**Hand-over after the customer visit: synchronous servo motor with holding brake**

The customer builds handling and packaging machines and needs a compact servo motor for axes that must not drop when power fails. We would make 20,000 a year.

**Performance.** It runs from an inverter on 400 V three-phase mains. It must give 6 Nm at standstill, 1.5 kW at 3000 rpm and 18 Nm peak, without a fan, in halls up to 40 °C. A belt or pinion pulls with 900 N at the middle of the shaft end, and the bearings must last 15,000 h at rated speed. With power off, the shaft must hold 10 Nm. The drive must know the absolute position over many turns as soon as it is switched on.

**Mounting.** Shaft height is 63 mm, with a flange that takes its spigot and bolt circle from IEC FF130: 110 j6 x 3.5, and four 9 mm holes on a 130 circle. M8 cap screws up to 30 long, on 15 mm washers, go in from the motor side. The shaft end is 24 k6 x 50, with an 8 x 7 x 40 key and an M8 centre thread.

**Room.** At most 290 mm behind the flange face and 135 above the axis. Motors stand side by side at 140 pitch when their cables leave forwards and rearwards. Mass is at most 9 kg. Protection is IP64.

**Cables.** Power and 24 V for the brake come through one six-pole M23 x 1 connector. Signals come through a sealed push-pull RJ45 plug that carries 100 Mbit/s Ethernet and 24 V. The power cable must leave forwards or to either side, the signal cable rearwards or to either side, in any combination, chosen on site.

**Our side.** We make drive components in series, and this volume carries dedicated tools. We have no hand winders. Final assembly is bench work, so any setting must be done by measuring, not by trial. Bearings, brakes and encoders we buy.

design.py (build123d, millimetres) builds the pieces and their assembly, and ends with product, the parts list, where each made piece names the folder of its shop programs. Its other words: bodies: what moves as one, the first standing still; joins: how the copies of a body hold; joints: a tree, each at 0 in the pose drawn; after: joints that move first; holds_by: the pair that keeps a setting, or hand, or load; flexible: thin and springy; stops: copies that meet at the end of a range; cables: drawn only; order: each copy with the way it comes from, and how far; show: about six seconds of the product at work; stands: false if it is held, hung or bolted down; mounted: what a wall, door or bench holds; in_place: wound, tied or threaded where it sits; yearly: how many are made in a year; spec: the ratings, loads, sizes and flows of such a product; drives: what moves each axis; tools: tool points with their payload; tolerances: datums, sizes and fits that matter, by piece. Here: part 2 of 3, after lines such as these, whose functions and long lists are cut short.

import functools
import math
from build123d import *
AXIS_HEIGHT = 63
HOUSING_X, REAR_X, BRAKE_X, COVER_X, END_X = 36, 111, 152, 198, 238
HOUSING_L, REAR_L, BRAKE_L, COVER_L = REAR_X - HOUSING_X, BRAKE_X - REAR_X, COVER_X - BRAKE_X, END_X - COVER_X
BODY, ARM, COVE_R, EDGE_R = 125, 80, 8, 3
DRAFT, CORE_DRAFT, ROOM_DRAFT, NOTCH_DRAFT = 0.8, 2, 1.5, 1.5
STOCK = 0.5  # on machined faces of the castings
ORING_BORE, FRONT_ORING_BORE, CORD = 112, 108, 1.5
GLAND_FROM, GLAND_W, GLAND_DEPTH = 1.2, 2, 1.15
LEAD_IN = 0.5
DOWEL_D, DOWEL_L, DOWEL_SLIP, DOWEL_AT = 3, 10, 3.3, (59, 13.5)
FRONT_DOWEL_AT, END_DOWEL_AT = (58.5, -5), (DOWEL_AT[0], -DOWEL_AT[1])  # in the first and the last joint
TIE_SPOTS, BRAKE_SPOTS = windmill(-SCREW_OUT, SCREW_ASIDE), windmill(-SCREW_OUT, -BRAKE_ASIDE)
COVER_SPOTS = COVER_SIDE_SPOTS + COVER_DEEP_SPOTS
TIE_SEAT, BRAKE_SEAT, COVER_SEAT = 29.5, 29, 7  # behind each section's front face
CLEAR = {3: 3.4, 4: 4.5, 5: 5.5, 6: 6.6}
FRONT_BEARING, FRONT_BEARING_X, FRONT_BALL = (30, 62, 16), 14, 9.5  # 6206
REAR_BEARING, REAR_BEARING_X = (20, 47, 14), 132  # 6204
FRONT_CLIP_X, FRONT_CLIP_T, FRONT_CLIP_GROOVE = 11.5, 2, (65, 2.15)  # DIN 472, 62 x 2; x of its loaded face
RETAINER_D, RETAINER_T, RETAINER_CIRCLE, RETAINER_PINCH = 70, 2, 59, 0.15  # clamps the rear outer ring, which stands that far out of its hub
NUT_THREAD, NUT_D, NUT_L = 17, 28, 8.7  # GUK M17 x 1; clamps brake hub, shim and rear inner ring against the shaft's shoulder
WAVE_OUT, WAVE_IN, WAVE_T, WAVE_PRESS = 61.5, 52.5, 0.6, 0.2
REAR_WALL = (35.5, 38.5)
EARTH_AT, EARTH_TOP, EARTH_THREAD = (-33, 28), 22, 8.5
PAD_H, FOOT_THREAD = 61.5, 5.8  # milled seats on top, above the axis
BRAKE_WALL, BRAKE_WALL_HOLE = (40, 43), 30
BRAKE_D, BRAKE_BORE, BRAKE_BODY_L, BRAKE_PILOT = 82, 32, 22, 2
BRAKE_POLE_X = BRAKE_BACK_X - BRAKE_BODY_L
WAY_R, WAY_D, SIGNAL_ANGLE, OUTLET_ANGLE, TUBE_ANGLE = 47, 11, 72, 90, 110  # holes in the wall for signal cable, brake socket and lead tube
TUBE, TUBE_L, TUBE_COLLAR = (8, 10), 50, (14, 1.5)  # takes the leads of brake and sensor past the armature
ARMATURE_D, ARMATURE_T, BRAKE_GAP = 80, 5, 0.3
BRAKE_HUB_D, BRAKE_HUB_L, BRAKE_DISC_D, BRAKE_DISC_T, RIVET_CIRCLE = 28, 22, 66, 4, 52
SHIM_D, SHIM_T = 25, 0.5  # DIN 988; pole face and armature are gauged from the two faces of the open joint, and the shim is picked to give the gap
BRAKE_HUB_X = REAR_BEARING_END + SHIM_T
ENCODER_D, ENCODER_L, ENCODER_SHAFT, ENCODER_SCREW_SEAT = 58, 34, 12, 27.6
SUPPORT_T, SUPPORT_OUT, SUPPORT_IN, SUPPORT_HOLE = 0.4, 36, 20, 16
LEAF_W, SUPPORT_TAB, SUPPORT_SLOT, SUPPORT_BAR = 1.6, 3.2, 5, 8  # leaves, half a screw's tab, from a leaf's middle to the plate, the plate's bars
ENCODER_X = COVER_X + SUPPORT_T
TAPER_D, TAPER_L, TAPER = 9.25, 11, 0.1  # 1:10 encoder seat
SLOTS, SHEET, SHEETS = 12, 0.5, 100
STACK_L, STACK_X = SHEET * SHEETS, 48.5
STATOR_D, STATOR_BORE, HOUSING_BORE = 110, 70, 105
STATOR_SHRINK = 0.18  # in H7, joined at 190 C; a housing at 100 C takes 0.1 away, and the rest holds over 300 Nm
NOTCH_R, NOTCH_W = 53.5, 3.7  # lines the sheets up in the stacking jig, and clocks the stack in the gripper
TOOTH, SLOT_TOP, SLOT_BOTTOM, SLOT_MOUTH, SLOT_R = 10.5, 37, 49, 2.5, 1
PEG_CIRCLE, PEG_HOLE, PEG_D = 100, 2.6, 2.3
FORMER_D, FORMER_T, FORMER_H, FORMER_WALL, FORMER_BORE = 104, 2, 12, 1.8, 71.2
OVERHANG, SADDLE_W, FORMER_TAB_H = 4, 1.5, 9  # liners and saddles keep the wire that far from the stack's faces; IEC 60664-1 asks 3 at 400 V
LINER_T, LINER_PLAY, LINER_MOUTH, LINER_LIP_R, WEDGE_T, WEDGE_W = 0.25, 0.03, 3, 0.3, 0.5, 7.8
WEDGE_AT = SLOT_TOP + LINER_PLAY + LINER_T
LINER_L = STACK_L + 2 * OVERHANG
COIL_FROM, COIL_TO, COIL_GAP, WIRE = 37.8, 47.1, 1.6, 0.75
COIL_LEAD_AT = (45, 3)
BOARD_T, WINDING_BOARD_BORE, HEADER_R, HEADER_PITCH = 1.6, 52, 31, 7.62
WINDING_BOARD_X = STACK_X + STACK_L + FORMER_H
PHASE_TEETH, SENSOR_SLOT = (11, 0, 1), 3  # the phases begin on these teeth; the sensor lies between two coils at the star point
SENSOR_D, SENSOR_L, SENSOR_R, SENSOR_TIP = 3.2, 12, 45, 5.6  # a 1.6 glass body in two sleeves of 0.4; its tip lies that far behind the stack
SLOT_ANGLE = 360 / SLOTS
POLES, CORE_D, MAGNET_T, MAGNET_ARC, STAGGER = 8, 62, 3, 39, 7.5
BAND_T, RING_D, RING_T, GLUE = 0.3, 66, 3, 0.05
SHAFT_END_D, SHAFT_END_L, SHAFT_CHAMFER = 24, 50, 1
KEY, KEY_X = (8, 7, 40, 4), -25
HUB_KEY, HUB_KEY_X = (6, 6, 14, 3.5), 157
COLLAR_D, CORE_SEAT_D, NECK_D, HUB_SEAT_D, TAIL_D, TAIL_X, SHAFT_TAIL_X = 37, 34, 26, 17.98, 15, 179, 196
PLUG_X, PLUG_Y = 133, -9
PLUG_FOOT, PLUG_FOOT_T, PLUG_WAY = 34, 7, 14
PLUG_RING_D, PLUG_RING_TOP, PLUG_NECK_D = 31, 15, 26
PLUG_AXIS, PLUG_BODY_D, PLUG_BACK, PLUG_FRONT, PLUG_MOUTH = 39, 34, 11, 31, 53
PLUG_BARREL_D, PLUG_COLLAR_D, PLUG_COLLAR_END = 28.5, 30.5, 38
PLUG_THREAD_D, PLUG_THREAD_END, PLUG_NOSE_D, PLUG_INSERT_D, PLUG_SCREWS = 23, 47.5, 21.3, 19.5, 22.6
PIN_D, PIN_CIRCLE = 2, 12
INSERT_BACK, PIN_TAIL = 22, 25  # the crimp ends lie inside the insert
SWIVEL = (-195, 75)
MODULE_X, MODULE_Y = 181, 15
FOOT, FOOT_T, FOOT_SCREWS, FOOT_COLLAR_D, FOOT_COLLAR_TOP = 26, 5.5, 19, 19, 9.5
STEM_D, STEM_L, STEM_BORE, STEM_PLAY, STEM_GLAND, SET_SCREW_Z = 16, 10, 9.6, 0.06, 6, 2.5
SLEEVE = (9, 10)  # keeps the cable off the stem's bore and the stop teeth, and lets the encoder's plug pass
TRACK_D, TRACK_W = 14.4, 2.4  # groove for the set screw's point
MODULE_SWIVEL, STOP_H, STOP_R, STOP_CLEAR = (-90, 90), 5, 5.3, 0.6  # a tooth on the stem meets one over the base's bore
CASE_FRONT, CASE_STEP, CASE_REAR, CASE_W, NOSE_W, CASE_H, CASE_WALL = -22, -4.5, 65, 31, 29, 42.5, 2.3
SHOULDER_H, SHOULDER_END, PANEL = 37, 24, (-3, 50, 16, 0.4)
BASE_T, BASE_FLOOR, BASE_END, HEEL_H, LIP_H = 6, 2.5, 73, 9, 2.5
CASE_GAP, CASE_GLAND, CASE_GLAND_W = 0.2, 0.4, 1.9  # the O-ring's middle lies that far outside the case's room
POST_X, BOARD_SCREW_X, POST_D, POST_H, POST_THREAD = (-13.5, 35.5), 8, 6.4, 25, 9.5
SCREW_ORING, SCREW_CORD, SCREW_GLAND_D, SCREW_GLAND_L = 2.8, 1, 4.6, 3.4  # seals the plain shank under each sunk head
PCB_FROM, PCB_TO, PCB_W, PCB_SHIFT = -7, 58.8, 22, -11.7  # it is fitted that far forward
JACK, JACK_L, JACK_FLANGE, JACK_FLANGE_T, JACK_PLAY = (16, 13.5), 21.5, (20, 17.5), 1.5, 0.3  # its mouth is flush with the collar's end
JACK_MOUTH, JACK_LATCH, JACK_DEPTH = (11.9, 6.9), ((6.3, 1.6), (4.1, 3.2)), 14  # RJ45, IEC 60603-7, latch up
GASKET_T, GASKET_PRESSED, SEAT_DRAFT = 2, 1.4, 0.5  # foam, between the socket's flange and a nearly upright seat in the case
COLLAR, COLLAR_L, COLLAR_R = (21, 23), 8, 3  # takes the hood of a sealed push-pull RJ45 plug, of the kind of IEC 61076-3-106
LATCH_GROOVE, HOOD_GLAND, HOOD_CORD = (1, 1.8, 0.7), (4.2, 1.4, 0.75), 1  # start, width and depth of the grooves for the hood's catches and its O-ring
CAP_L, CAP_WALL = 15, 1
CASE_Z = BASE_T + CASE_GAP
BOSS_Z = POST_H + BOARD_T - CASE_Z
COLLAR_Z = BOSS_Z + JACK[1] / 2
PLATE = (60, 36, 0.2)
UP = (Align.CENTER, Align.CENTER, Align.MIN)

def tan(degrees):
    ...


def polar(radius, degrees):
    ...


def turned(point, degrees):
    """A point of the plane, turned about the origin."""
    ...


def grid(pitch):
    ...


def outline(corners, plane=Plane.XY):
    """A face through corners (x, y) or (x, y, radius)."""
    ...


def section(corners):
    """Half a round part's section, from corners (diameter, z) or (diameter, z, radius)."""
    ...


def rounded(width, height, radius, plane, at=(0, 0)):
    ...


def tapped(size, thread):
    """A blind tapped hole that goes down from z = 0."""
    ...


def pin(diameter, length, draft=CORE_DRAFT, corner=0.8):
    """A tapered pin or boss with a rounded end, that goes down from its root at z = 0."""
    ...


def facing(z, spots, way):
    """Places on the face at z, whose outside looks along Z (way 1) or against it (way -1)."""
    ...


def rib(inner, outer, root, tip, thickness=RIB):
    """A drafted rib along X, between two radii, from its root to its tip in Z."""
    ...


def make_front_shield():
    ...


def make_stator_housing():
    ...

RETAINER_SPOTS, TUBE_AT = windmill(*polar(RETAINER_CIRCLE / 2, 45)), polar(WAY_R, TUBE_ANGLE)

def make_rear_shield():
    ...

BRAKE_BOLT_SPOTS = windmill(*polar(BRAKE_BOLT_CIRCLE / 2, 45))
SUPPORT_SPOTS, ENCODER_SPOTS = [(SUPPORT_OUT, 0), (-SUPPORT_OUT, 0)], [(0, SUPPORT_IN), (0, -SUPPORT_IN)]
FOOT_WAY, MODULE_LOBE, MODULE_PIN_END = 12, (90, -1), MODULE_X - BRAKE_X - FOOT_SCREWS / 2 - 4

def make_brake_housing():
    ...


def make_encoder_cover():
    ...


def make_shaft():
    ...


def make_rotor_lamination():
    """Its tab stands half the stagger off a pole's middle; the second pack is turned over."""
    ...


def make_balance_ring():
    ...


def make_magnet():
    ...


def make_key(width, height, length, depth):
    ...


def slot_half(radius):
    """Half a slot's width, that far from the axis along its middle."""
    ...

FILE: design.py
def slot_corners():
    """One slot about the X axis, open to the bore."""
    side = [(STATOR_BORE / 2 - 1, SLOT_MOUTH / 2), (SLOT_TOP, SLOT_MOUTH / 2, 0.3), (SLOT_TOP, slot_half(SLOT_TOP), 0.3), (SLOT_BOTTOM, slot_half(SLOT_BOTTOM), SLOT_R)]
    return [(x, -y, *r) for x, y, *r in side] + side[::-1]


PEG_SPOTS = [polar(PEG_CIRCLE / 2, angle) for angle in (60, 180, 300)]
NOTCH_CORNERS = [(NOTCH_R, NOTCH_W / 2, 0.5), (NOTCH_R, -NOTCH_W / 2, 0.5), (STATOR_D / 2 + 0.4, -NOTCH_W / 2), (STATOR_D / 2 + 0.4, NOTCH_W / 2)]


def make_stator_lamination():
    with BuildPart() as part:
        with BuildSketch():
            Circle((STATOR_D + STATOR_SHRINK) / 2)
            Circle(STATOR_BORE / 2, mode=Mode.SUBTRACT)
            slot = outline(slot_corners())
            with PolarLocations(0, SLOTS, SLOT_ANGLE / 2):
                add(slot, mode=Mode.SUBTRACT)
            with Locations(*PEG_SPOTS):
                Circle(PEG_HOLE / 2, mode=Mode.SUBTRACT)
            add(outline(NOTCH_CORNERS), mode=Mode.SUBTRACT)
        extrude(amount=SHEET)
    return part.part


def make_coil_former():
    """Covers one end of the stack; its two walls keep the end turns, and the outer one carries the winding board."""
    inner, wall_d, lean = FORMER_BORE / 2, FORMER_D - 2 * FORMER_WALL, 2 * FORMER_H * tan(1)
    window = outline([(inner - 3, -slot_half(inner - 3)), (SLOT_BOTTOM, -slot_half(SLOT_BOTTOM), SLOT_R), (SLOT_BOTTOM, slot_half(SLOT_BOTTOM), SLOT_R), (inner - 3, slot_half(inner - 3))])
    with BuildPart() as part:
        revolve(section([(FORMER_BORE, 0), (FORMER_D - lean, 0), (FORMER_D, FORMER_H), (wall_d, FORMER_H), (wall_d - lean, FORMER_T, 0.3), (FORMER_BORE + 0.1, FORMER_T)]), Axis.Z)
        with BuildSketch():
            with PolarLocations(0, SLOTS, SLOT_ANGLE / 2):
                add(window)
        extrude(amount=FORMER_H, mode=Mode.SUBTRACT)
        with BuildSketch(Plane.XY.offset(FORMER_T)):
            with PolarLocations(inner + 0.2 + FORMER_WALL / 2, SLOTS):
                RectangleRounded(FORMER_WALL, TOOTH - 1.5, 0.5)
        extrude(amount=FORMER_TAB_H - FORMER_T, taper=1)
        # two saddles on each tooth carry the end turns
        with BuildSketch(Plane.XY.offset(FORMER_T)):
            with PolarLocations((COIL_FROM + SLOT_BOTTOM) / 2, SLOTS), GridLocations(0, TOOTH - SADDLE_W - 0.2, 1, 2):
                RectangleRounded(SLOT_BOTTOM - COIL_FROM, SADDLE_W, 0.5)
        extrude(amount=OVERHANG - FORMER_T, taper=1)
        with Locations(*PEG_SPOTS):
            add(pin(PEG_D, 3, 1))
    return part.part


LINER_R = SLOT_R - LINER_PLAY - LINER_T


def liner_corners(depth):
    """The liner's face that lies depth inside the slot's walls; its lips turn in under the tooth tips, and the wedge overlaps them."""
    half = lambda radius: slot_half(radius) - depth / polar(1, SLOT_ANGLE / 2)[0]
    top, bottom = SLOT_TOP + depth, SLOT_BOTTOM - depth
    side = [(top, LINER_MOUTH / 2), (top, half(top), LINER_LIP_R + WEDGE_AT - top), (bottom, half(bottom), SLOT_R - depth)]
    return [(x, -y, *r) for x, y, *r in side] + side[::-1]


def make_slot_liner():
    with BuildPart() as part:
        extrude(outline(liner_corners(LINER_PLAY) + liner_corners(LINER_PLAY + LINER_T)[::-1]), LINER_L, dir=(0, 0, 1))
    return part.part


def make_slot_wedge():
    with BuildPart() as part:
        with BuildSketch():
            RectangleRounded(LINER_L, WEDGE_W, 1.5)
        extrude(amount=WEDGE_T)
    return part.part


def make_coil():
    """The winding on the tooth that lies along X, drawn as one body, with its two ends."""
    inside = TOOTH / 2 + LINER_PLAY + LINER_T
    build = lambda x: x * tan(SLOT_ANGLE / 2) - COIL_GAP / 2 / polar(1, SLOT_ANGLE / 2)[0] - inside
    turn = lambda x: rounded(2 * (inside + build(x)), LINER_L + 2 * build(x), build(x) + 0.5, Plane.YZ.offset(x))
    lead_x, lead_y = COIL_LEAD_AT
    with BuildPart() as part:
        loft([turn(COIL_FROM), turn(COIL_TO)], ruled=True)
        # in the slots the turns reach down to the wedges
        for side in (1, -1):
            toe = [turned((WEDGE_AT + WEDGE_T + GLUE, -aside), SLOT_ANGLE / 2) for aside in (COIL_GAP / 2 + 0.1, slot_half(SLOT_TOP))]
            extrude(outline([(x, side * y) for x, y in (*toe, (COIL_FROM + 1, toe[1][1]), (COIL_FROM + 1, toe[0][1]))]), STACK_L / 2, both=True)
        Box(2 * SLOT_BOTTOM, 2 * inside, LINER_L, mode=Mode.SUBTRACT)
        with Locations((lead_x, lead_y, LINER_L / 2 + 1), (lead_x, -lead_y, LINER_L / 2 + 1)):
            Cylinder(WIRE / 2, FORMER_H - OVERHANG + BOARD_T, align=UP)
    return part.part


COIL_PADS = [[turned((COIL_LEAD_AT[0], side * COIL_LEAD_AT[1]), k * SLOT_ANGLE) for side in (-1, 1)] for k in range(SLOTS)]
PHASE_PADS = [(HEADER_R, k * HEADER_PITCH) for k in (-1, 0, 1)]
STAR_PAD = polar(HEADER_R, SENSOR_SLOT * SLOT_ANGLE)  # for the winding test
SENSOR_ANGLE = (SENSOR_SLOT + 0.5) * SLOT_ANGLE
COIL_PAD_HOLE, PHASE_PAD_HOLE, SENSOR_HOLE = 1, 1.6, 3.4


def make_winding_board():
    with BuildPart() as part:
        with BuildSketch():
            Circle(FORMER_D / 2)
            Circle(WINDING_BOARD_BORE / 2, mode=Mode.SUBTRACT)
            with Locations(*[pad for pair in COIL_PADS for pad in pair]):
                Circle(COIL_PAD_HOLE / 2, mode=Mode.SUBTRACT)
            with Locations(*PHASE_PADS, STAR_PAD):
                Circle(PHASE_PAD_HOLE / 2, mode=Mode.SUBTRACT)
            with Locations(polar(SENSOR_R, SENSOR_ANGLE)):
                Circle(SENSOR_HOLE / 2, mode=Mode.SUBTRACT)
        extrude(amount=BOARD_T)
    return part.part


def make_temperature_sensor():
    """Stands on its tip, which the resin beds between two end turns."""
    with BuildPart() as part:
        revolve(section([(0, 0), (SENSOR_D, 0, SENSOR_D / 2 - 0.1), (SENSOR_D, SENSOR_L), (0, SENSOR_L)]), Axis.Z)
    return part.part


# =============================================================== bearings, clips, screws and seals
def bearing_shoulders(size):
    """Diameters of the inner ring's outside and the outer ring's inside."""
    bore, outside, _ = size
    return round(bore + 0.32 * (outside - bore), 1), round(outside - 0.32 * (outside - bore), 1)


def make_inner_ring(size, race=0.0):
    bore, _, width = size
    inner, outer = bearing_shoulders(size)
    with BuildPart() as part:
        Cylinder(inner / 2, width, align=UP)
        Hole(bore / 2)
        chamfer(part.edges().filter_by(GeomType.CIRCLE).sort_by(SortBy.RADIUS)[:2], 0.6)
        if race:
            with Locations((0, 0, width / 2)):
                Torus((inner + outer) / 4, race / 2 + 0.02, mode=Mode.SUBTRACT)
    return part.part


def make_outer_ring(size, race=0.0):
    """With the room of balls and cage filled, between the two seals."""
    _, outside, width = size
    inner, outer = bearing_shoulders(size)
    with BuildPart() as part:
        revolve(section([(outer, 0), (outside - 1.2, 0), (outside, 0.6), (outside, width - 0.6), (outside - 1.2, width), (outer, width),
                         (outer, width - 1.5), (inner + 0.1, width - 1.5), (inner + 0.1, 1.5), (outer, 1.5)]), Axis.Z)
        if race:
            with Locations((0, 0, width / 2)):
                Torus((inner + outer) / 4, race / 2)
    return part.part


def make_bearing_seal(size):
    inner, outer = bearing_shoulders(size)
    with BuildPart() as part:
        revolve(section([(inner + 0.1, 0.8), (inner + 3, 0.4), (outer, 0.4), (outer, 1.5), (inner + 0.1, 1.5)]), Axis.Z)
    return part.part


def make_bore_circlip(groove, thickness, width):
    """DIN 472, open toward +Y."""
    with BuildPart() as part:
        with BuildSketch():
            Circle(groove / 2)
            with Locations((0, width / 5)):
                Circle(groove / 2 - 0.8 * width, mode=Mode.SUBTRACT)
            eyes = [polar(groove / 2 - 0.75 * width, 90 + side * 17) for side in (1, -1)]
            with Locations(*eyes):
                Circle(0.55 * width)
                Circle(0.2 * width, mode=Mode.SUBTRACT)
            Polygon((0, 0), polar(groove, 79), polar(groove, 101), align=None, mode=Mode.SUBTRACT)
        extrude(amount=thickness)
    return part.part


def make_hub_nut():
    """Slotted for a pin spanner, with a locking ring in its crown."""
    with BuildPart() as part:
        revolve(section([(NUT_THREAD, 0), (NUT_D - 2, 0), (NUT_D, 0.6), (NUT_D, NUT_L - 2.7), (NUT_D - 4, NUT_L - 2.7), (NUT_D - 4, NUT_L, 1), (NUT_THREAD, NUT_L)]), Axis.Z)
        with PolarLocations(NUT_D / 2, 4):
            Box(3.8, 4, NUT_L, align=UP, mode=Mode.SUBTRACT)
    return part.part


def make_wave_spring():
    rise = FRONT_BEARING_X - FRONT_CLIP_X + WAVE_PRESS - WAVE_T
    wave = lambda d: Edge.make_spline([Vector(*polar(d / 2, a), rise / 2 * (1 + math.cos(math.radians(4 * (a - 90))))) for a in range(0, 360, 15)], periodic=True)
    sheet = Face.make_surface_from_curves(wave(WAVE_IN), wave(WAVE_OUT))
    with BuildPart() as part:
        add(Solid.extrude(sheet, (0, 0, WAVE_T)))
    return part.part


def make_oring(bore, cord=CORD):
    with BuildPart() as part:
        Torus((bore + cord) / 2, cord / 2)
    return part.part


def make_shim():
    with BuildPart() as part:
        Cylinder(SHIM_D / 2, SHIM_T, align=UP)
        Hole(round(HUB_SEAT_D) / 2)
    return part.part


def make_dowel():
    with BuildPart() as part:
        Cylinder(DOWEL_D / 2, DOWEL_L, align=UP)
        chamfer(part.edges().filter_by(GeomType.CIRCLE), 0.3)
    return part.part


def shank(size, length):
    return [(0, -length), (size * 0.77, -length), (size, size * 0.12 - length)]


def hexagon(across_flats, z):
    with BuildSketch(Plane.XY.offset(z)) as sketch:
        RegularPolygon(across_flats / 2, 6, major_radius=False)
    return sketch.sketch


def make_cap_screw(size, length):
    """ISO 4762."""
    head, key = {3: (5.5, 2.5), 4: (7, 3), 5: (8.5, 4), 6: (10, 5)}[size]
    with BuildPart() as part:
        revolve(section([*shank(size, length), (size, 0), (head, 0), (head, 0.9 * size), (0.9 * head, size), (0, size)]), Axis.Z)
        extrude(hexagon(key, size), -0.55 * size, mode=Mode.SUBTRACT)
    return part.part


def make_pan_screw(size, length):
    """ISO 7045."""
    head, height = {3: (5.6, 2.4), 4: (8, 3.1)}[size]
    with BuildPart() as part:
        revolve(section([*shank(size, length), (size, 0), (head, 0), (head, 0.55 * height, 1), (0.57 * head, height), (0, height)]), Axis.Z)
        with BuildSketch(Plane.XY.offset(height)):
            Rectangle(size, size / 4)
            Rectangle(size / 4, size)
        extrude(amount=-0.55 * height, mode=Mode.SUBTRACT)
    return part.part


def make_button_screw(length):
    """ISO 7380 M4."""
    head, height = 7.6, 2.2
    with BuildPart() as part:
        revolve(section([*shank(4, length), (4, 0), (head, 0), (head, 0.9, 0.6), (head / 2, height), (0, height)]), Axis.Z)
        extrude(hexagon(2.5, height), -1.4, mode=Mode.SUBTRACT)
    return part.part


SUNK_HEAD = 6.72  # ISO 10642 M3


def make_sunk_screw(length):
    with BuildPart() as part:
        revolve(section([*shank(3, length), (3, (3 - SUNK_HEAD) / 2), (SUNK_HEAD, 0), (0, 0)]), Axis.Z)
        extrude(hexagon(2, 0), -1.3, mode=Mode.SUBTRACT)
    return part.part


def make_set_screw(size, length):
    """ISO 4028, with a dog point half a diameter long."""
    dog, key = 2 * size / 3, size / 2
    with BuildPart() as part:
        revolve(section([(0, -length), (dog, -length), (dog, size / 2 - length), *shank(size, length - size / 2)[1:], (size, 0), (0, 0)]), Axis.Z)
        extrude(hexagon(key, 0), -0.6 * size, mode=Mode.SUBTRACT)
    return part.part


TERMINAL_T, TERMINAL_L, LOCK_WASHER_T = 0.8, 14, 0.5
GROMMET_T, BUNDLE_D, SIGNAL_D = 6, 6.8, 3.6


def make_grommet(way, bore):
    """A cored way squeezes it, and it grips what runs through it."""
    outside = way + 0.9
    with BuildPart() as part:
        revolve(section([(bore, 0, 0.8), (outside, 0, 0.8), (outside, GROMMET_T, 0.8), (bore, GROMMET_T, 0.8)]), Axis.Z)
    return part.part


def make_lead_tube():
    """Along Z from the underside of its collar."""
    (bore, outside), (collar, thick) = TUBE, TUBE_COLLAR
    with BuildPart() as part:
        revolve(section([(bore, -thick, 0.8), (collar, -thick), (collar, 0), (outside, 0), (outside, TUBE_L - 1), (outside - 1, TUBE_L), (bore, TUBE_L, 0.3)]), Axis.Z)
    return part.part


def make_lock_washer():
    """DIN 6798 A, its teeth pressed flat."""
    with BuildPart() as part:
        with BuildSketch():
            Circle(4)
            Circle(4.3 / 2, mode=Mode.SUBTRACT)
            with PolarLocations(4, 11):
                Rectangle(2, 0.4, mode=Mode.SUBTRACT)
        extrude(amount=LOCK_WASHER_T)
    return part.part


def make_earth_terminal():
    with BuildPart() as part:
        with BuildSketch():
            Circle(4)
            Rectangle(TERMINAL_L, 3.4, align=(Align.MIN, Align.CENTER))
            Circle(4.3 / 2, mode=Mode.SUBTRACT)
        extrude(amount=TERMINAL_T)
        with BuildSketch(Plane.YZ.offset(TERMINAL_L)):
            with Locations((0, 2)):
                Circle(1.8)
                Circle(1.15, mode=Mode.SUBTRACT)
        extrude(amount=-6)
    return part.part


# =============================================================== brake and encoder
def make_brake_body():
    """Magnet body with two pole rings and the potted coil between them; z = 0 is the pole face."""
    with BuildPart() as part:
        revolve(section([(BRAKE_BORE, 1), (46, 1), (46, 0), (56, 0), (56, 1), (72, 1), (72, 0), (BRAKE_D, 0), (BRAKE_D, BRAKE_BODY_L - 0.6), (BRAKE_D - 1.2, BRAKE_BODY_L), (BRAKE_BORE, BRAKE_BODY_L)]), Axis.Z)
        with Locations(*facing(BRAKE_BODY_L, BRAKE_BOLT_SPOTS, 1)):
            add(tapped(4, 8), mode=Mode.SUBTRACT)
    return part.part


OUTLET_FROM, OUTLET_TO, OUTLET_FLOOR = 10, 28, 23  # behind the pole face


def make_brake_outlet():
    """The coil's socket, which reaches through the wall into the encoder's room."""
    with BuildPart() as part:
        with Locations((0, BRAKE_D / 2 + 1, OUTLET_FROM)):
            Box(WAY_D - 2, 10, 8, align=UP)
        with Locations((0, WAY_R, OUTLET_FROM)):
            Cylinder(WAY_D / 2 - 1, OUTLET_TO - OUTLET_FROM, align=UP)
        Cylinder(BRAKE_D / 2, BRAKE_BODY_L, align=UP, mode=Mode.SUBTRACT)
        with Locations((0, WAY_R, OUTLET_FLOOR)):
            add(make_lead_plug(*BRAKE_PLUG), mode=Mode.SUBTRACT)
    return part.part


def make_brake_hub():
    disc = BRAKE_POLE_X - ARMATURE_T - BRAKE_GAP - BRAKE_HUB_X
    with BuildPart() as part:
        revolve(section([(0, 0), (BRAKE_HUB_D, 0), (BRAKE_HUB_D, disc - BRAKE_DISC_T, 1.5), (BRAKE_DISC_D, disc - BRAKE_DISC_T), (BRAKE_DISC_D, disc), (BRAKE_HUB_D, disc), (BRAKE_HUB_D, BRAKE_HUB_L), (0, BRAKE_HUB_L)]), Axis.Z)
        with Locations((0, 0, disc)), PolarLocations(RIVET_CIRCLE / 2, 3):
            Cylinder(2.5, 3, align=UP)  # rivets of the flat spring
        Hole(round(HUB_SEAT_D) / 2)
        chamfer(part.edges().filter_by(GeomType.CIRCLE).filter_by(lambda e: abs(e.radius - round(HUB_SEAT_D) / 2) < 0.01), LEAD_IN)
        Box(HUB_KEY[0] + 0.02, round(HUB_SEAT_D) / 2 + 2.8, BRAKE_HUB_L, align=(Align.CENTER, Align.MIN, Align.MIN), mode=Mode.SUBTRACT)
    return part.part


def make_brake_armature():
    with BuildPart() as part:
        Cylinder(ARMATURE_D / 2, ARMATURE_T, align=UP)
        Hole(BRAKE_HUB_D / 2 + 0.04)
        with PolarLocations(RIVET_CIRCLE / 2, 3):
            Cylinder(2.54, 3.5, align=UP, mode=Mode.SUBTRACT)
    return part.part


# Keyed plugs: width, height, length
ENCODER_PLUG, SENSOR_PLUG, BOARD_PLUG, BRAKE_PLUG, PHASE_PLUG = (7.2, 3.4, 6), (4, 3, 6), (16, 2.6, 6), (5.4, 3.2, 8), (21, 6, 14)
ENCODER_SOCKETS = [Rot(0, 0, angle - 90) * Pos(0, ENCODER_D / 2 - 1, 26) * Rot(-90, 0, 0) for angle in (SIGNAL_ANGLE, TUBE_ANGLE)]
SOCKET_FLOOR = 1


def make_encoder_body():
    with BuildPart() as part:
        revolve(section([(ENCODER_SHAFT + 0.1, 1), (ENCODER_D, 1), (ENCODER_D, 9), (ENCODER_D - 2, 9), (ENCODER_D - 2, ENCODER_L, 2), (ENCODER_SHAFT + 0.1, ENCODER_L),
                         (ENCODER_SHAFT + 0.1, 9.05), (ENCODER_SHAFT + 6.1, 9.05), (ENCODER_SHAFT + 6.1, 3.95), (ENCODER_SHAFT + 0.1, 3.95)]), Axis.Z)
        with Locations(*ENCODER_SPOTS):
            Cylinder(4, 1, align=UP)
        with Locations(*facing(0, ENCODER_SPOTS, -1)):
            add(tapped(3, 6.5), mode=Mode.SUBTRACT)
        # sockets for the signal cable and the temperature sensor
        for place, size in zip(ENCODER_SOCKETS, (ENCODER_PLUG, SENSOR_PLUG)):
            with Locations(place):
                Box(size[0] + 2, size[1] + 3, 7)
                add(make_lead_plug(*size), mode=Mode.SUBTRACT)
    return part.part


def make_encoder_shaft():
    mouth, tip = SHAFT_TAIL_X - ENCODER_X, TAPER_L - 1
    with BuildPart() as part:
        revolve(section([(5.4, mouth - tip), (TAPER_D - TAPER * tip, mouth - tip), (TAPER_D + TAPER, mouth + 1), (ENCODER_SHAFT, mouth + 1), (ENCODER_SHAFT, 4), (ENCODER_SHAFT + 6, 4), (ENCODER_SHAFT + 6, 9),
                         (ENCODER_SHAFT, 9), (ENCODER_SHAFT, ENCODER_L - 1), (9, ENCODER_L - 1), (9, ENCODER_SCREW_SEAT), (5.4, ENCODER_SCREW_SEAT)]), Axis.Z)
    return part.part


def make_lead_plug(width, height, length):
    """A crimp housing with a key on one side, that stands on z = 0."""
    with BuildPart() as part:
        with BuildSketch():
            Rectangle(width, height)
            with Locations((0, height / 2)):
                Rectangle(2, 1.4)
        extrude(amount=length)
    return part.part


def make_header(plug, height):
    """A shrouded header on a board, for that plug."""
    with BuildPart() as part:
        Box(plug[0] + 2.2, plug[1] + 2.2, height, align=UP)
        with Locations((0, 0, SOCKET_FLOOR)):
            add(make_lead_plug(*plug), mode=Mode.SUBTRACT)
    return part.part


LEAF_ENDS = (SUPPORT_OUT - SUPPORT_SLOT - SUPPORT_BAR, SUPPORT_IN + SUPPORT_SLOT)  # where the inner and the outer leaves end


def leaf_edge(middle, reach, way):
    """One edge of two leaves and the tab between them, along X at y = middle; way 1 is the upper edge."""
    leaf, tab = middle + way * LEAF_W / 2, middle + way * SUPPORT_TAB
    half = [(reach, leaf, 1), (SUPPORT_TAB, leaf, 0.8), (SUPPORT_TAB, tab, 1.5)]
    return half + [(-x, y, radius) for x, y, radius in half[::-1]]


def support_outlines():
    """The blank, and the six slots between leaves and plate."""
    (side, top), opposite = LEAF_ENDS, lambda corners: [turned(corner, 180) for corner in corners]
    across = lambda corners: [turned(corner, -90) for corner in corners]
    rim = leaf_edge(SUPPORT_OUT, top + SUPPORT_BAR, 1)
    rim = across([(*rim[0][:2], 5), *rim[1:-1], (*rim[-1][:2], 5)])
    slot = lambda middle, reach, way: leaf_edge(middle, reach, way) + [(x, middle + way * SUPPORT_SLOT, 1) for x in (-reach, reach)]
    slots = [slot(SUPPORT_IN, side, 1), slot(SUPPORT_IN, side, -1), across(slot(SUPPORT_OUT, top, -1))]
    return [rim + opposite(rim), *slots, *map(opposite, slots)]


def make_torque_support():
    """A plate between two sets of leaves at right angles: stiff against turning, soft along the axis and across it."""
    blank, *openings = support_outlines()
    with BuildPart() as part:
        with BuildSketch():
            add(outline(blank))
            add([outline(opening) for opening in openings], mode=Mode.SUBTRACT)
            Circle(SUPPORT_HOLE / 2, mode=Mode.SUBTRACT)
            with Locations(*SUPPORT_SPOTS, *ENCODER_SPOTS):
                Circle(CLEAR[3] / 2, mode=Mode.SUBTRACT)
        extrude(amount=SUPPORT_T)
    return part.part


# =============================================================== power connector; its mouth looks along -Y
PLUG_PLANE = Plane((0, 0, PLUG_AXIS), x_dir=(1, 0, 0), z_dir=(0, -1, 0))
PIN_SPOTS = [(0, 0)] + [polar(PIN_CIRCLE / 2, 4 + 72 * k) for k in range(5)]
PLUG_ORING, PLUG_STEM_D, PLUG_SEAT_D = 18, 18, 23
FLUTE_R = 3.4  # room for the foot screws and their driver


def flutes(z, lean):
    """Round the four foot screws, each open to the outside, lean degrees off X."""
    with BuildSketch(Plane.XY.offset(z)) as sketch:
        for x, y in grid(PLUG_SCREWS):
            out = polar(PLUG_FOOT / 2, lean)
            SlotCenterPoint((x + math.copysign(out[0], x), y + math.copysign(out[1], y)), (x, y), 2 * FLUTE_R)
    return sketch.sketch


def make_connector_foot():
    with BuildPart() as part:
        extrude(rounded(PLUG_FOOT, PLUG_FOOT, 4, Plane.XY), PLUG_RING_TOP)
        revolve(section([(0, 0), (2 * PLUG_FOOT, 0), (2 * PLUG_FOOT, PLUG_FOOT_T), (PLUG_FOOT + 8, PLUG_FOOT_T), (PLUG_RING_D + 1, PLUG_RING_TOP - 2), (PLUG_RING_D, PLUG_RING_TOP - 2),
                         (PLUG_RING_D, PLUG_RING_TOP, 0.8), (0, PLUG_RING_TOP)]), Axis.Z, mode=Mode.INTERSECT)
        extrude(flutes(PLUG_FOOT_T, 45), PLUG_RING_TOP, mode=Mode.SUBTRACT)
        with Locations(*[(x, y, PLUG_FOOT_T) for x, y in grid(PLUG_SCREWS)]):
            Hole(CLEAR[3] / 2)
        # lead way, swivel seat with its retaining groove, and O-ring groove
        revolve(section([(0, 0), (PLUG_WAY, 0), (PLUG_WAY, 4), (PLUG_STEM_D + 3.1, 4), (PLUG_STEM_D + 3.1, 6.05), (PLUG_STEM_D + 0.06, 6.05), (PLUG_STEM_D + 0.06, PLUG_RING_TOP), (0, PLUG_RING_TOP)]), Axis.Z, mode=Mode.SUBTRACT)
        revolve(section([(PLUG_ORING - 0.5, 0), (PLUG_ORING + 3.5, 0), (PLUG_ORING + 3.5, GLAND_DEPTH), (PLUG_ORING - 0.5, GLAND_DEPTH)]), Axis.Z, mode=Mode.SUBTRACT)
        add(swivel_lug(SWIVEL[0], SWIVEL[1], 0.05), mode=Mode.SUBTRACT)
    return part.part


def swivel_lug(start, end, play):
    """The stop lug on the elbow's stem; swept through the range, it is the track in the foot."""
    with BuildPart() as part:
        side = Plane((0, 0, 0), x_dir=(*polar(1, start - 10), 0), z_dir=(*polar(1, start - 100), 0))
        revolve(outline([(PLUG_STEM_D / 2 - 1, 8 - play), (PLUG_STEM_D / 2 + 1.5 + play, 8 - play), (PLUG_STEM_D / 2 + 1.5 + play, 11 + play), (PLUG_STEM_D / 2 - 1, 11 + play)], side), Axis.Z, end - start + 20)
    return part.part


def elbow_front(reach, inset):
    with BuildSketch(PLUG_PLANE.offset(reach)) as sketch:
        Circle(PLUG_BODY_D / 2 + 0.8 - inset)
        Rectangle(PLUG_BODY_D - 1 - 2 * inset, PLUG_BODY_D - 2 * inset, mode=Mode.INTERSECT)
    return sketch.sketch


def make_connector_elbow():
    half, top = PLUG_NECK_D / 2 + 1, PLUG_BODY_D / 2
    with BuildPart() as part:
        revolve(section([(0, 4.05), (PLUG_STEM_D + 3, 4.05), (PLUG_STEM_D + 3, 6), (PLUG_STEM_D, 6), (PLUG_STEM_D, PLUG_RING_TOP), (PLUG_NECK_D - 1.6, PLUG_RING_TOP),
                         (PLUG_NECK_D - 1.6, PLUG_RING_TOP + 0.8), (PLUG_NECK_D, PLUG_RING_TOP + 1.2), (PLUG_NECK_D, PLUG_AXIS + 8), (0, PLUG_AXIS + 8)]), Axis.Z)
        add(swivel_lug(0, 0, 0))
        # back of the head, with sloping shoulders
        extrude(outline([(half, -9, 3), (half, top - 6, 2), (half - 6, top, 2), (6 - half, top, 2), (-half, top - 6, 2), (-half, -9, 3)], PLUG_PLANE.offset(-PLUG_BACK)), PLUG_BACK + 12)
        # round front, flattened on top and at the sides
        loft([elbow_front(9, 0), elbow_front(PLUG_FRONT - 1, 0), elbow_front(PLUG_FRONT, 1)], ruled=True)
        with Locations((0, 6 - PLUG_FRONT, PLUG_AXIS + top)):
            Box(6, 4, 1, mode=Mode.SUBTRACT)  # index mark
        extrude(flutes(PLUG_RING_TOP + 0.8, 0), 2 * PLUG_AXIS, mode=Mode.SUBTRACT)
        # way for the leads, and the barrel's seat
        Cylinder(PLUG_WAY / 2, PLUG_AXIS + 4, align=UP, mode=Mode.SUBTRACT)
        bores = [(PLUG_WAY - 0.6, -6), (PLUG_WAY - 0.6, 14), (PLUG_INSERT_D - 2.5, 17), (PLUG_INSERT_D - 2.5, INSERT_BACK), (PLUG_SEAT_D, INSERT_BACK), (PLUG_SEAT_D, PLUG_FRONT)]
        revolve(outline([(0, 6), *[(diameter / 2, -reach) for diameter, reach in bores], (0, -PLUG_FRONT)], Plane.XY.offset(PLUG_AXIS)), Axis((0, 0, PLUG_AXIS), (0, 1, 0)), mode=Mode.SUBTRACT)
        with Locations(Location((0, -6, PLUG_AXIS - 6), (45, 0, 0))):
            Cylinder(PLUG_WAY / 2 - 1, 14, mode=Mode.SUBTRACT)
    return part.part


def make_connector_barrel():
    """Along Z from the swivel axis: its seat, the collar, the coupling thread and the nose."""
    ring = PLUG_FRONT + 2.3
    collar = [(PLUG_BARREL_D, PLUG_FRONT), (PLUG_BARREL_D, ring), (PLUG_COLLAR_D, ring + 0.7), (PLUG_COLLAR_D, PLUG_COLLAR_END - 0.7), (PLUG_BARREL_D, PLUG_COLLAR_END)]
    thread = [(PLUG_THREAD_D, PLUG_COLLAR_END), (PLUG_THREAD_D, PLUG_THREAD_END - 0.7), (PLUG_NOSE_D, PLUG_THREAD_END)]
    with BuildPart() as part:
        revolve(section([(PLUG_INSERT_D, INSERT_BACK), (PLUG_SEAT_D, INSERT_BACK), (PLUG_SEAT_D, PLUG_FRONT), *collar, *thread, (PLUG_NOSE_D, PLUG_MOUTH - 1), (PLUG_INSERT_D, PLUG_MOUTH - 1)]), Axis.Z)
    return part.part


def make_connector_ring():
    with BuildPart() as part:
        Torus(PLUG_BARREL_D / 2 + 1.1, 1.1)
    return part.part


def make_connector_insert():
    floor = PLUG_MOUTH - 15
    with BuildPart() as part:
        revolve(section([(0, INSERT_BACK), (PLUG_INSERT_D, INSERT_BACK), (PLUG_INSERT_D, PLUG_MOUTH - 1), (PLUG_NOSE_D - 0.3, PLUG_MOUTH - 1), (PLUG_NOSE_D - 0.3, PLUG_MOUTH, 0.4),
                         (PLUG_INSERT_D - 1.2, PLUG_MOUTH), (PLUG_INSERT_D - 1.5, floor), (0, floor)]), Axis.Z)
        with Locations((0, 0, floor)), PolarLocations(PLUG_INSERT_D / 2 - 1, 3, 40):
            Box(1.4, 2, 13, align=UP)  # coding keys
        with Locations(*PIN_SPOTS):
            Hole(PIN_D / 2 + 0.5)
    return part.part

def make_connector_pin():
    floor = PLUG_MOUTH - 15
    with BuildPart() as part:
        revolve(section([(0, PIN_TAIL), (PIN_D + 1, PIN_TAIL), (PIN_D + 1, floor), (PIN_D, floor), (PIN_D, PLUG_MOUTH - 1.5, 0.9), (0, PLUG_MOUTH - 1.5)]), Axis.Z)
    return part.part


# =============================================================== sensor module
FOOT_ORING, STEM_ORING = 16, 13.5
STEM_TOP = FOOT_COLLAR_TOP + STEM_L
STOP_TOP = STEM_TOP + STOP_H
STEM_PATH = [(STEM_D - STEM_PLAY - 2 * LEAD_IN, STOP_TOP), (STEM_D - STEM_PLAY, STOP_TOP - LEAD_IN), (STEM_D - STEM_PLAY, FOOT_COLLAR_TOP), (FOOT_COLLAR_D + 1, FOOT_COLLAR_TOP)]


def stop_tooth(outside, root, top, middle):
    """Two such teeth fill what the module's swivel leaves of a turn."""
    half = (360 - MODULE_SWIVEL[1] + MODULE_SWIVEL[0]) / 4
    with BuildPart() as part:
        with BuildSketch(Plane.XY.offset(root)):
            Circle(outside / 2)
            Circle(STOP_R, mode=Mode.SUBTRACT)
            Polygon((0, 0), polar(outside, middle - half), polar(outside, middle + half), align=None, mode=Mode.INTERSECT)
        extrude(amount=top - root, taper=1)
    return part.part


@functools.cache
def module_foot_casting():
    with BuildPart() as part:
        extrude(rounded(FOOT, FOOT, 3.5, Plane.XY), FOOT_T, taper=CORE_DRAFT)
        revolve(section([(0, FOOT_T), (FOOT_COLLAR_D + 0.3, FOOT_T), (FOOT_COLLAR_D, FOOT_COLLAR_TOP + STOCK), (STEM_D + 1.2, FOOT_COLLAR_TOP + STOCK), (STEM_D + 0.8, STEM_TOP - 1), (STEM_D - 1, STEM_TOP), (0, STEM_TOP)]), Axis.Z)
        add(stop_tooth(STEM_D + 0.8, STEM_TOP - 1, STOP_TOP, 180))
        revolve(section([(0, 0), (STEM_BORE + 1.4, 0), (STEM_BORE, STEM_TOP), (0, STEM_TOP)]), Axis.Z, mode=Mode.SUBTRACT)
        revolve(section([(FOOT_ORING - 0.6, 0), (FOOT_ORING + 3.6, 0), (FOOT_ORING + 3.4, GLAND_DEPTH), (FOOT_ORING - 0.4, GLAND_DEPTH)]), Axis.Z, mode=Mode.SUBTRACT)
        with Locations(*grid(FOOT_SCREWS)):
            Cone(CLEAR[3] / 2 + 0.25, CLEAR[3] / 2 - 0.1, FOOT_T, align=UP, mode=Mode.SUBTRACT)
    return part.part


STEM_GROOVES = [(STEM_D - 2 * GLAND_DEPTH, FOOT_COLLAR_TOP + STEM_GLAND, GLAND_W), (TRACK_D, FOOT_COLLAR_TOP + SET_SCREW_Z - TRACK_W / 2, TRACK_W)]  # floor, lower flank, width


def make_module_foot():
    with BuildPart() as part:
        add(module_foot_casting())
        revolve(section([(STEM_PATH[0][0], STOP_TOP + 1), *STEM_PATH, (STEM_PATH[-1][0], STOP_TOP + 1)]), Axis.Z, mode=Mode.SUBTRACT)
        for floor, start, width in STEM_GROOVES:
            revolve(section([(floor, start), (STEM_D + 1, start), (STEM_D + 1, start + width), (floor, start + width)]), Axis.Z, mode=Mode.SUBTRACT)
    return part.part


def make_stem_sleeve():
    with BuildPart() as part:
        Cylinder(SLEEVE[1] / 2, STOP_TOP, align=UP)
        Hole(SLEEVE[0] / 2)
    return part.part


def case_plan(z, inset=0.0):
    """The module from above: a narrower nose in front of the step."""
    side = [(CASE_FRONT + inset, NOSE_W / 2 - inset, 2 - inset), (CASE_STEP + inset, NOSE_W / 2 - inset, 0.4), (CASE_STEP + 1.5 + inset, CASE_W / 2 - inset, 0.4), (BASE_END - inset, CASE_W / 2 - inset, 2 - inset)]
    return outline([(x, -y, r) for x, y, r in side] + side[::-1], Plane.XY.offset(z))


def case_room(z, inset=0.0):
    return rounded(CASE_REAR - CASE_FRONT - 2 * (CASE_WALL + inset), NOSE_W - 2 * (CASE_WALL + inset), 2, Plane.XY.offset(z), ((CASE_FRONT + CASE_REAR) / 2, 0))


def gland_path(z, inset=0.0):
    """The middle of the O-ring between base and case."""
    grow = CASE_GLAND - inset
    return rounded(CASE_REAR - CASE_FRONT - 2 * (CASE_WALL - grow), NOSE_W - 2 * (CASE_WALL - grow), 2 + grow, Plane.XY.offset(z), ((CASE_FRONT + CASE_REAR) / 2, 0))


def heel_core():
    return rounded(4, CASE_W - 6, 1.5, Plane.XY, ((CASE_REAR + BASE_END) / 2 - 0.5, 0))


STEM_BOSS_D, REAM_STOCK = 20.5, 0.3


@functools.cache
def module_base_casting():
    floor, half = CASE_Z - GLAND_DEPTH, CASE_GLAND_W / 2
    with BuildPart() as part:
        loft([case_plan(0, BASE_T * tan(CORE_DRAFT)), case_plan(BASE_T)], ruled=True)
        extrude(heel_core(), BASE_T - BASE_FLOOR, taper=CORE_DRAFT, mode=Mode.SUBTRACT)
        # O-ring groove, the lip that leads the case on, and the tray inside it
        loft([gland_path(floor, 0.05 - half), gland_path(BASE_T, -half)], ruled=True, mode=Mode.SUBTRACT)
        loft([gland_path(floor, half - 0.1), gland_path(BASE_T + LIP_H, half + 0.1)], ruled=True)
        loft([case_room(BASE_FLOOR, 2.2), case_room(BASE_T + LIP_H, 1.8)], ruled=True, mode=Mode.SUBTRACT)
        extrude(rounded(10.6, 6, 0.5, Plane.XY.offset(BASE_FLOOR), (POST_X[0], 0)), BASE_T + LIP_H - BASE_FLOOR, taper=1)  # ties the front post in
        with Locations((0, 0, BASE_FLOOR)):
            Cone(STEM_BOSS_D / 2 + 0.5, STEM_BOSS_D / 2 + 0.1, STEM_L - BASE_FLOOR, align=UP)
            extrude(rounded(13, NOSE_W - 2 * CASE_WALL - 1.8, 0.5, Plane.XY.offset(BASE_FLOOR)), BASE_T + LIP_H - BASE_FLOOR, taper=CORE_DRAFT)  # ties it to the lip
        # the front post meets the case's boss, the rear one clamps the board
        for x, top in zip(POST_X, (POST_H + BOARD_T, POST_H)):
            with Locations(*facing(BASE_FLOOR, [(x, 0)], -1)):
                add(pin(POST_D + 1.4, top - BASE_FLOOR))
        Cone(STEM_D / 2 - 0.25, STEM_D / 2 - 0.7, STEM_L, align=UP, mode=Mode.SUBTRACT)
        add(stop_tooth(STEM_BOSS_D + 0.2, STEM_L, STEM_L + STOP_H, 0))
    return part.part


def make_module_base():
    with BuildPart() as part:
        add(module_base_casting())
        with Locations(*facing(0, [(0, 0)], -1)):
            Hole((STEM_D - REAM_STOCK) / 2, STEM_L + STOP_CLEAR)
            CounterSinkHole(STEM_D / 2, STEM_D / 2 + LEAD_IN, STEM_L + STOP_CLEAR - 0.5, 90)
        with Locations(*facing(0, [(x, 0) for x in POST_X], -1)):
            CounterSinkHole(CLEAR[3] / 2, SUNK_HEAD / 2, POST_H + BOARD_T, 90)
            Hole(SCREW_GLAND_D / 2, SCREW_GLAND_L)
        with Locations(Location((0, STEM_D / 2 - 1, SET_SCREW_Z), (-90, 0, 0))):
            Cylinder(3 / 2, CASE_W / 2, align=UP, mode=Mode.SUBTRACT)
    return part.part


def make_stretched_oring(plan, cord):
    """Its middle follows the rim of that plan."""
    path = plan.wire()
    with BuildPart() as part:
        with BuildSketch(Plane(path @ 0, z_dir=path % 0)):
            Circle(cord / 2)
        sweep(path=path)
    return part.part


CASE_DRAFT = 1.5
COLLAR_PLANE = Plane((CASE_REAR, 0, COLLAR_Z), x_dir=(0, 1, 0), z_dir=(1, 0, 0))
JACK_FROM, FLANGE_FROM = COLLAR_L - JACK_L, PCB_TO + 0.1 - CASE_REAR  # behind the case's back, like the collar
BOSS_X = (POST_X[0], BOARD_SCREW_X, POST_X[1])


def collar_outline(x, grow=0.0, plane=COLLAR_PLANE):
    """The socket's collar, x behind the case."""
    return rounded(COLLAR[0] + 2 * grow, COLLAR[1] + 2 * grow, COLLAR_R + grow, plane.offset(x))


def gasket_seat():
    """A pad on the inside of the case's back, from the roof to below the gasket."""
    face = CASE_REAR + FLANGE_FROM + JACK_FLANGE_T + GASKET_PRESSED
    low, high = COLLAR_Z - JACK_FLANGE[1] / 2 - 1, CASE_H - CASE_WALL + 0.5
    corners = [(face - (z - COLLAR_Z) * tan(SEAT_DRAFT), z) for z in (low, high)] + [(CASE_REAR - 1, high), (CASE_REAR - 1, low)]
    with BuildPart() as part:
        extrude(outline(corners, Plane.XZ), NOSE_W / 2 - 1, both=True)
    return part.part


@functools.cache
def module_case_casting():
    top, roof = CASE_H * tan(DRAFT), CASE_H - CASE_WALL
    start, end, width, depth = PANEL
    window = lambda x, grow: rounded(JACK[0] + JACK_PLAY + grow, JACK[1] + JACK_PLAY + grow, 0.8, COLLAR_PLANE.offset(x))
    with BuildPart() as part:
        loft([case_plan(0), case_plan(CASE_H, top)], ruled=True)
        # the back stands on a low heel
        extrude(outline([(CASE_REAR, HEEL_H, 0.8), (BASE_END + 1, HEEL_H - 0.4), (BASE_END + 1, CASE_H + 1), (CASE_REAR - top, CASE_H + 1)], Plane.XZ), CASE_W, both=True, mode=Mode.SUBTRACT)
        extrude(heel_core(), HEEL_H - BASE_FLOOR, taper=CORE_DRAFT, mode=Mode.SUBTRACT)
        # the flanks fall away toward the nose
        for side in (1, -1):
            with BuildSketch(Plane.XZ.offset(side * (NOSE_W / 2 - top + 0.1))):
                with BuildLine():
                    ThreePointArc((CASE_STEP - 1, SHOULDER_H), ((CASE_STEP + SHOULDER_END) / 2, CASE_H - 1.7), (SHOULDER_END + 4, CASE_H + 0.1))
                    Polyline((SHOULDER_END + 4, CASE_H + 0.1), (CASE_STEP - 1, CASE_H + 1), (CASE_STEP - 1, SHOULDER_H))
                make_face()
            extrude(amount=side * 3, mode=Mode.SUBTRACT)
        extrude(outline([(CASE_FRONT - 1, CASE_H - 9), (CASE_FRONT + 2.3, CASE_H + 1), (CASE_FRONT - 1, CASE_H + 1)], Plane.XZ), CASE_W, both=True, mode=Mode.SUBTRACT)
        extrude(rounded(end - start, width, 1, Plane.XY.offset(CASE_H), ((start + end) / 2, 0)), -depth, mode=Mode.SUBTRACT)  # name panel
        loft([collar_outline(-1.5, STOCK), collar_outline(COLLAR_L, STOCK / 2)], ruled=True)
        # room for the board
        loft([case_room(0), case_room(roof - 1, (roof - 1) * tan(CASE_DRAFT)), case_room(roof, roof * tan(CASE_DRAFT) + 1)], ruled=True, mode=Mode.SUBTRACT)
        add(gasket_seat())
        loft([window(-4, 0), window(COLLAR_L, 0.45)], ruled=True, mode=Mode.SUBTRACT)
        with Locations(*facing(roof + 0.5, [(x, 0) for x in BOSS_X], 1)):
            add(pin(POST_D + 1.2, roof + 0.5 - BOSS_Z, CASE_DRAFT))
        add(rib(CASE_FRONT + CASE_WALL + 0.2, POST_X[0], roof + 0.5, BOSS_Z + 1, 2))
    return part.part


@functools.cache
def collar_cut():
    """What is milled off round the collar: its stock, two grooves and the lead-in."""
    steps = [(0, 0)]
    for start, width, depth in (LATCH_GROOVE, HOOD_GLAND):
        steps += [(start, depth), (start + width, 0)]
    with BuildPart() as part:
        extrude(collar_outline(0, 2), COLLAR_L + 1)
        for (start, depth), (end, _) in zip(steps, steps[1:] + [(COLLAR_L - LEAD_IN, 0)]):
            extrude(collar_outline(start, -depth), end - start, mode=Mode.SUBTRACT)
        loft([collar_outline(COLLAR_L - LEAD_IN), collar_outline(COLLAR_L + 1, -1 - LEAD_IN)], ruled=True, mode=Mode.SUBTRACT)
    return part.part


def make_module_case():
    with BuildPart() as part:
        add(module_case_casting())
        with Locations(*facing(BOSS_Z, [(x, 0) for x in BOSS_X], -1)):
            add(tapped(3, POST_THREAD), mode=Mode.SUBTRACT)
        add(collar_cut(), mode=Mode.SUBTRACT)
    return part.part


def make_signal_socket():
    """Along Z, as the collar; it is potted behind its contacts, and its flange bears on the gasket."""
    low = -JACK[1] / 2 + 1.6
    with BuildPart() as part:
        extrude(rounded(*JACK, 0.8, Plane.XY.offset(JACK_FROM)), JACK_L)
        extrude(rounded(*JACK_FLANGE, 1.5, Plane.XY.offset(FLANGE_FROM)), JACK_FLANGE_T)
        with BuildSketch(Plane.XY.offset(COLLAR_L)), Locations((0, low)):
            for width, rise in ((JACK_MOUTH[0], 0), *JACK_LATCH):
                Rectangle(width, JACK_MOUTH[1] + rise, align=(Align.CENTER, Align.MIN))
        extrude(amount=-JACK_DEPTH, mode=Mode.SUBTRACT)
        # the shoulders that the latch drops behind
        with BuildSketch(Plane.XY.offset(COLLAR_L - 2)), Locations((0, low)):
            Rectangle(JACK_LATCH[0][0], JACK_MOUTH[1] + JACK_LATCH[1][1], align=(Align.CENTER, Align.MIN))
        extrude(amount=2 - JACK_DEPTH, mode=Mode.SUBTRACT)
    return part.part


def make_socket_gasket():
    with BuildPart() as part:
        with BuildSketch():
            RectangleRounded(*JACK_FLANGE, 1.5)
            RectangleRounded(*JACK, 0.8, mode=Mode.SUBTRACT)
        extrude(amount=GASKET_T)
    return part.part


CAP_GRIP, CAP_X, CAP_BEAD, CAP_DRAFT = 0.05, 0.2, 0.5, 1
DIMPLE, DIMPLE_AT, DIMPLE_DEPTH = (3.5, 1.6), (-1.5, 9.5), 0.2


def make_dust_cap():
    """Along Z from its rim; it is stretched over the collar, and a bead inside snaps into the latch groove."""
    ring = lambda z, grow: collar_outline(z, grow - z * tan(CAP_DRAFT), Plane.XY)
    start, end = LATCH_GROOVE[0] - CAP_X, LATCH_GROOVE[0] + LATCH_GROOVE[1] - CAP_X
    with BuildPart() as part:
        loft([ring(0, CAP_WALL), ring(CAP_L, CAP_WALL)], ruled=True)
        fillet(part.faces().sort_by(Axis.Z)[-1].edges(), 2)
        inside = [(0, -0.3), (start, 0), (end - 0.8, CAP_BEAD), (end - 0.5, CAP_BEAD), (end, 0), (CAP_L - CAP_WALL, 0)]
        loft([ring(z, -CAP_GRIP - bead) for z, bead in inside], ruled=True, mode=Mode.SUBTRACT)
        fillet(part.edges().filter_by_position(Axis.Z, CAP_L - CAP_WALL - 0.01, CAP_L - CAP_WALL + 0.01), 1)
        # a dimple for the fingers in each side
        for side in (1, -1):
            floor = side * (COLLAR[0] / 2 + CAP_WALL - DIMPLE_AT[1] * tan(CAP_DRAFT) - DIMPLE_DEPTH)
            with BuildSketch(Plane((floor, *DIMPLE_AT), x_dir=(0, 1, 0), z_dir=(side, 0, 0))):
                SlotOverall(*DIMPLE)
            extrude(amount=1, mode=Mode.SUBTRACT)
    return part.part


def make_interface_board():
    with BuildPart() as part:
        extrude(rounded(PCB_TO - PCB_FROM, PCB_W, 2, Plane.XY, ((PCB_FROM + PCB_TO) / 2, 0)), BOARD_T)
        with Locations(*[(x, 0) for x in BOSS_X[1:]]):
            Hole(3.2 / 2)
    return part.part


def make_rating_plate():
    with BuildPart() as part:
        extrude(rounded(PLATE[0], PLATE[1], 2, Plane.XY), PLATE[2])
    return part.part


# =============================================================== places
AXIS = Plane((0, 0, AXIS_HEIGHT), x_dir=(0, 1, 0), z_dir=(1, 0, 0)).location
PLUG = Location((PLUG_X, PLUG_Y, AXIS_HEIGHT + PAD_H))
BARREL = PLUG * PLUG_PLANE.location
MODULE = Location((MODULE_X, MODULE_Y, AXIS_HEIGHT + PAD_H))
BASE = MODULE * Pos(0, 0, FOOT_COLLAR_TOP)
CASE = BASE * Pos(0, 0, CASE_Z)
FLIP = Rot(180, 0, 0)
ORING_AT = GLAND_FROM + GLAND_W / 2
STACK_END = STACK_X + STACK_L


def at(x, spot=(0, 0), turn=0):
    """On the motor's axis, x behind the flange face."""
    return AXIS * Pos(*spot, x) * Rot(0, 0, turn)


ENCODER_PLUG_PLACE, SENSOR_PLUG_PLACE = (at(ENCODER_X) * place for place in ENCODER_SOCKETS)
BOARD_SOCKET = BASE * Pos(0, 0, POST_H) * FLIP * Rot(0, 0, 90)
TERMINAL = at(REAR_X + EARTH_TOP, EARTH_AT, 50) * FLIP
PHASE_SOCKET, BRAKE_PLUG_PLACE = at(WINDING_BOARD_X + BOARD_T, (HEADER_R, 0), 90), at(BRAKE_POLE_X + OUTLET_FLOOR, (0, WAY_R))
PORT = CASE * COLLAR_PLANE.location
TUBE_X, WAY_GROMMET_X, RETAINER_X = REAR_X + REAR_WALL[0], BRAKE_X + BRAKE_WALL[0], REAR_BEARING_X - RETAINER_T
SIGNAL_WAY_AT = polar(WAY_R, SIGNAL_ANGLE)


def key_place(size, x, diameter):
    return Location((x, 0, AXIS_HEIGHT + diameter / 2 - size[3]))


if __name__ == "__main__":
    stator_sheet, rotor_sheet, ring, magnet = make_stator_lamination(), make_rotor_lamination(), make_balance_ring(), make_magnet()
    former, liner, wedge, coil = make_coil_former(), make_slot_liner(), make_slot_wedge(), make_coil()
    oring, screw_oring = make_oring(ORING_BORE), make_oring(SCREW_ORING, SCREW_CORD)
    dowel, contact, bearing_seal = make_dowel(), make_connector_pin(), make_bearing_seal(FRONT_BEARING)
    tie_screw, housing_screw, cover_screw = make_cap_screw(6, 130), make_cap_screw(5, 40), make_cap_screw(5, 45)
    retainer_screw, brake_screw = make_cap_screw(4, 10), make_button_screw(10)
    support_screw, plug_screw, foot_screw, case_screw = make_pan_screw(3, 6), make_pan_screw(3, 12), make_pan_screw(3, 10), make_sunk_screw(35)
    rows = [(STACK_X, -STAGGER / 2), (STACK_X + STACK_L / 2, STAGGER / 2)]
    packs = [at(STACK_X, turn=-STAGGER / 2), at(STACK_END, turn=STAGGER / 2) * Rot(0, 180, 0)]
    slots = [(k + 0.5) * SLOT_ANGLE for k in range(SLOTS)]
    assembly = Compound(children=[
        at(0) * make_front_shield(),  # Front shield-1
        at(HOUSING_X) * make_stator_housing(),  # Stator housing-1
        at(REAR_X) * make_rear_shield(),  # Rear shield-1
        at(BRAKE_X) * make_brake_housing(),  # Brake housing-1
        at(COVER_X) * make_encoder_cover(),  # Encoder cover-1
        at(HOUSING_X - ORING_AT) * make_oring(FRONT_ORING_BORE),  # Front O-ring-1
        *[at(x + ORING_AT) * oring for x in (REAR_X, BRAKE_X, COVER_X)],  # Joint O-ring
        *[at(x - DOWEL_L / 2, spot) * dowel for x, spot in ((HOUSING_X, FRONT_DOWEL_AT), (REAR_X, DOWEL_AT), (BRAKE_X, DOWEL_AT), (COVER_X, END_DOWEL_AT))],  # Dowel
        *[at(REAR_X + TIE_SEAT, spot) * tie_screw for spot in TIE_SPOTS],  # Tie screw
        *[at(BRAKE_X + BRAKE_SEAT, spot) * housing_screw for spot in BRAKE_SPOTS],  # Housing screw
        *[at(COVER_X + COVER_SEAT, spot) * cover_screw for spot in COVER_SPOTS],  # Cover screw
        Location((HOUSING_X + HOUSING_L / 2, BODY / 2, AXIS_HEIGHT), (-90, 0, 0)) * make_rating_plate(),  # Rating plate-1
        *[at(STACK_X + k * SHEET) * stator_sheet for k in range(SHEETS)],  # Stator lamination
        *[place * former for place in (at(STACK_X) * FLIP, at(STACK_END))],  # Coil former
        *[at(STACK_X - OVERHANG, turn=angle) * liner for angle in slots],  # Slot liner
        *[at(STACK_X + STACK_L / 2, turn=angle) * Location((WEDGE_AT, 0, 0), (0, 90, 0)) * wedge for angle in slots],  # Slot wedge
        *[at(STACK_X + STACK_L / 2, turn=k * SLOT_ANGLE) * coil for k in range(SLOTS)],  # Coil
        at(STACK_END + SENSOR_TIP, polar(SENSOR_R, SENSOR_ANGLE)) * make_temperature_sensor(),  # Temperature sensor-1
        at(WINDING_BOARD_X) * make_winding_board(),  # Winding board-1
        PHASE_SOCKET * make_header(PHASE_PLUG, 8),  # Phase socket-1
        PHASE_SOCKET * Pos(0, 0, SOCKET_FLOOR) * make_lead_plug(*PHASE_PLUG),  # Phase plug-1
        TERMINAL * make_earth_terminal(),  # Earth terminal-1
        TERMINAL * Pos(0, 0, TERMINAL_T) * make_lock_washer(),  # Earth lock washer-1
        TERMINAL * Pos(0, 0, TERMINAL_T + LOCK_WASHER_T) * make_pan_screw(4, 8),  # Earth screw-1
        PLUG * Pos(0, 0, -GROMMET_T) * make_grommet(PLUG_WAY, BUNDLE_D),  # Power grommet-1
        MODULE * Pos(0, 0, -GROMMET_T) * make_grommet(FOOT_WAY, SIGNAL_D),  # Signal grommet-1
        at(TUBE_X, TUBE_AT) * make_lead_tube(),  # Lead tube-1
        at(WAY_GROMMET_X, SIGNAL_WAY_AT) * make_grommet(WAY_D, SIGNAL_D),  # Encoder grommet-1
        at(0) * make_shaft(),  # Shaft-1
        key_place(KEY, KEY_X, SHAFT_END_D) * make_key(*KEY),  # Shaft key-1
        *[pack * Pos(0, 0, k * SHEET) * rotor_sheet for pack in packs for k in range(SHEETS // 2)],  # Rotor lamination
        *[at(x) * ring for x in (STACK_X - RING_T, STACK_END)],  # Balance ring
        *[at(x, turn=turn + k * 360 / POLES - MAGNET_ARC / 2) * magnet for x, turn in rows for k in range(POLES)],  # Magnet
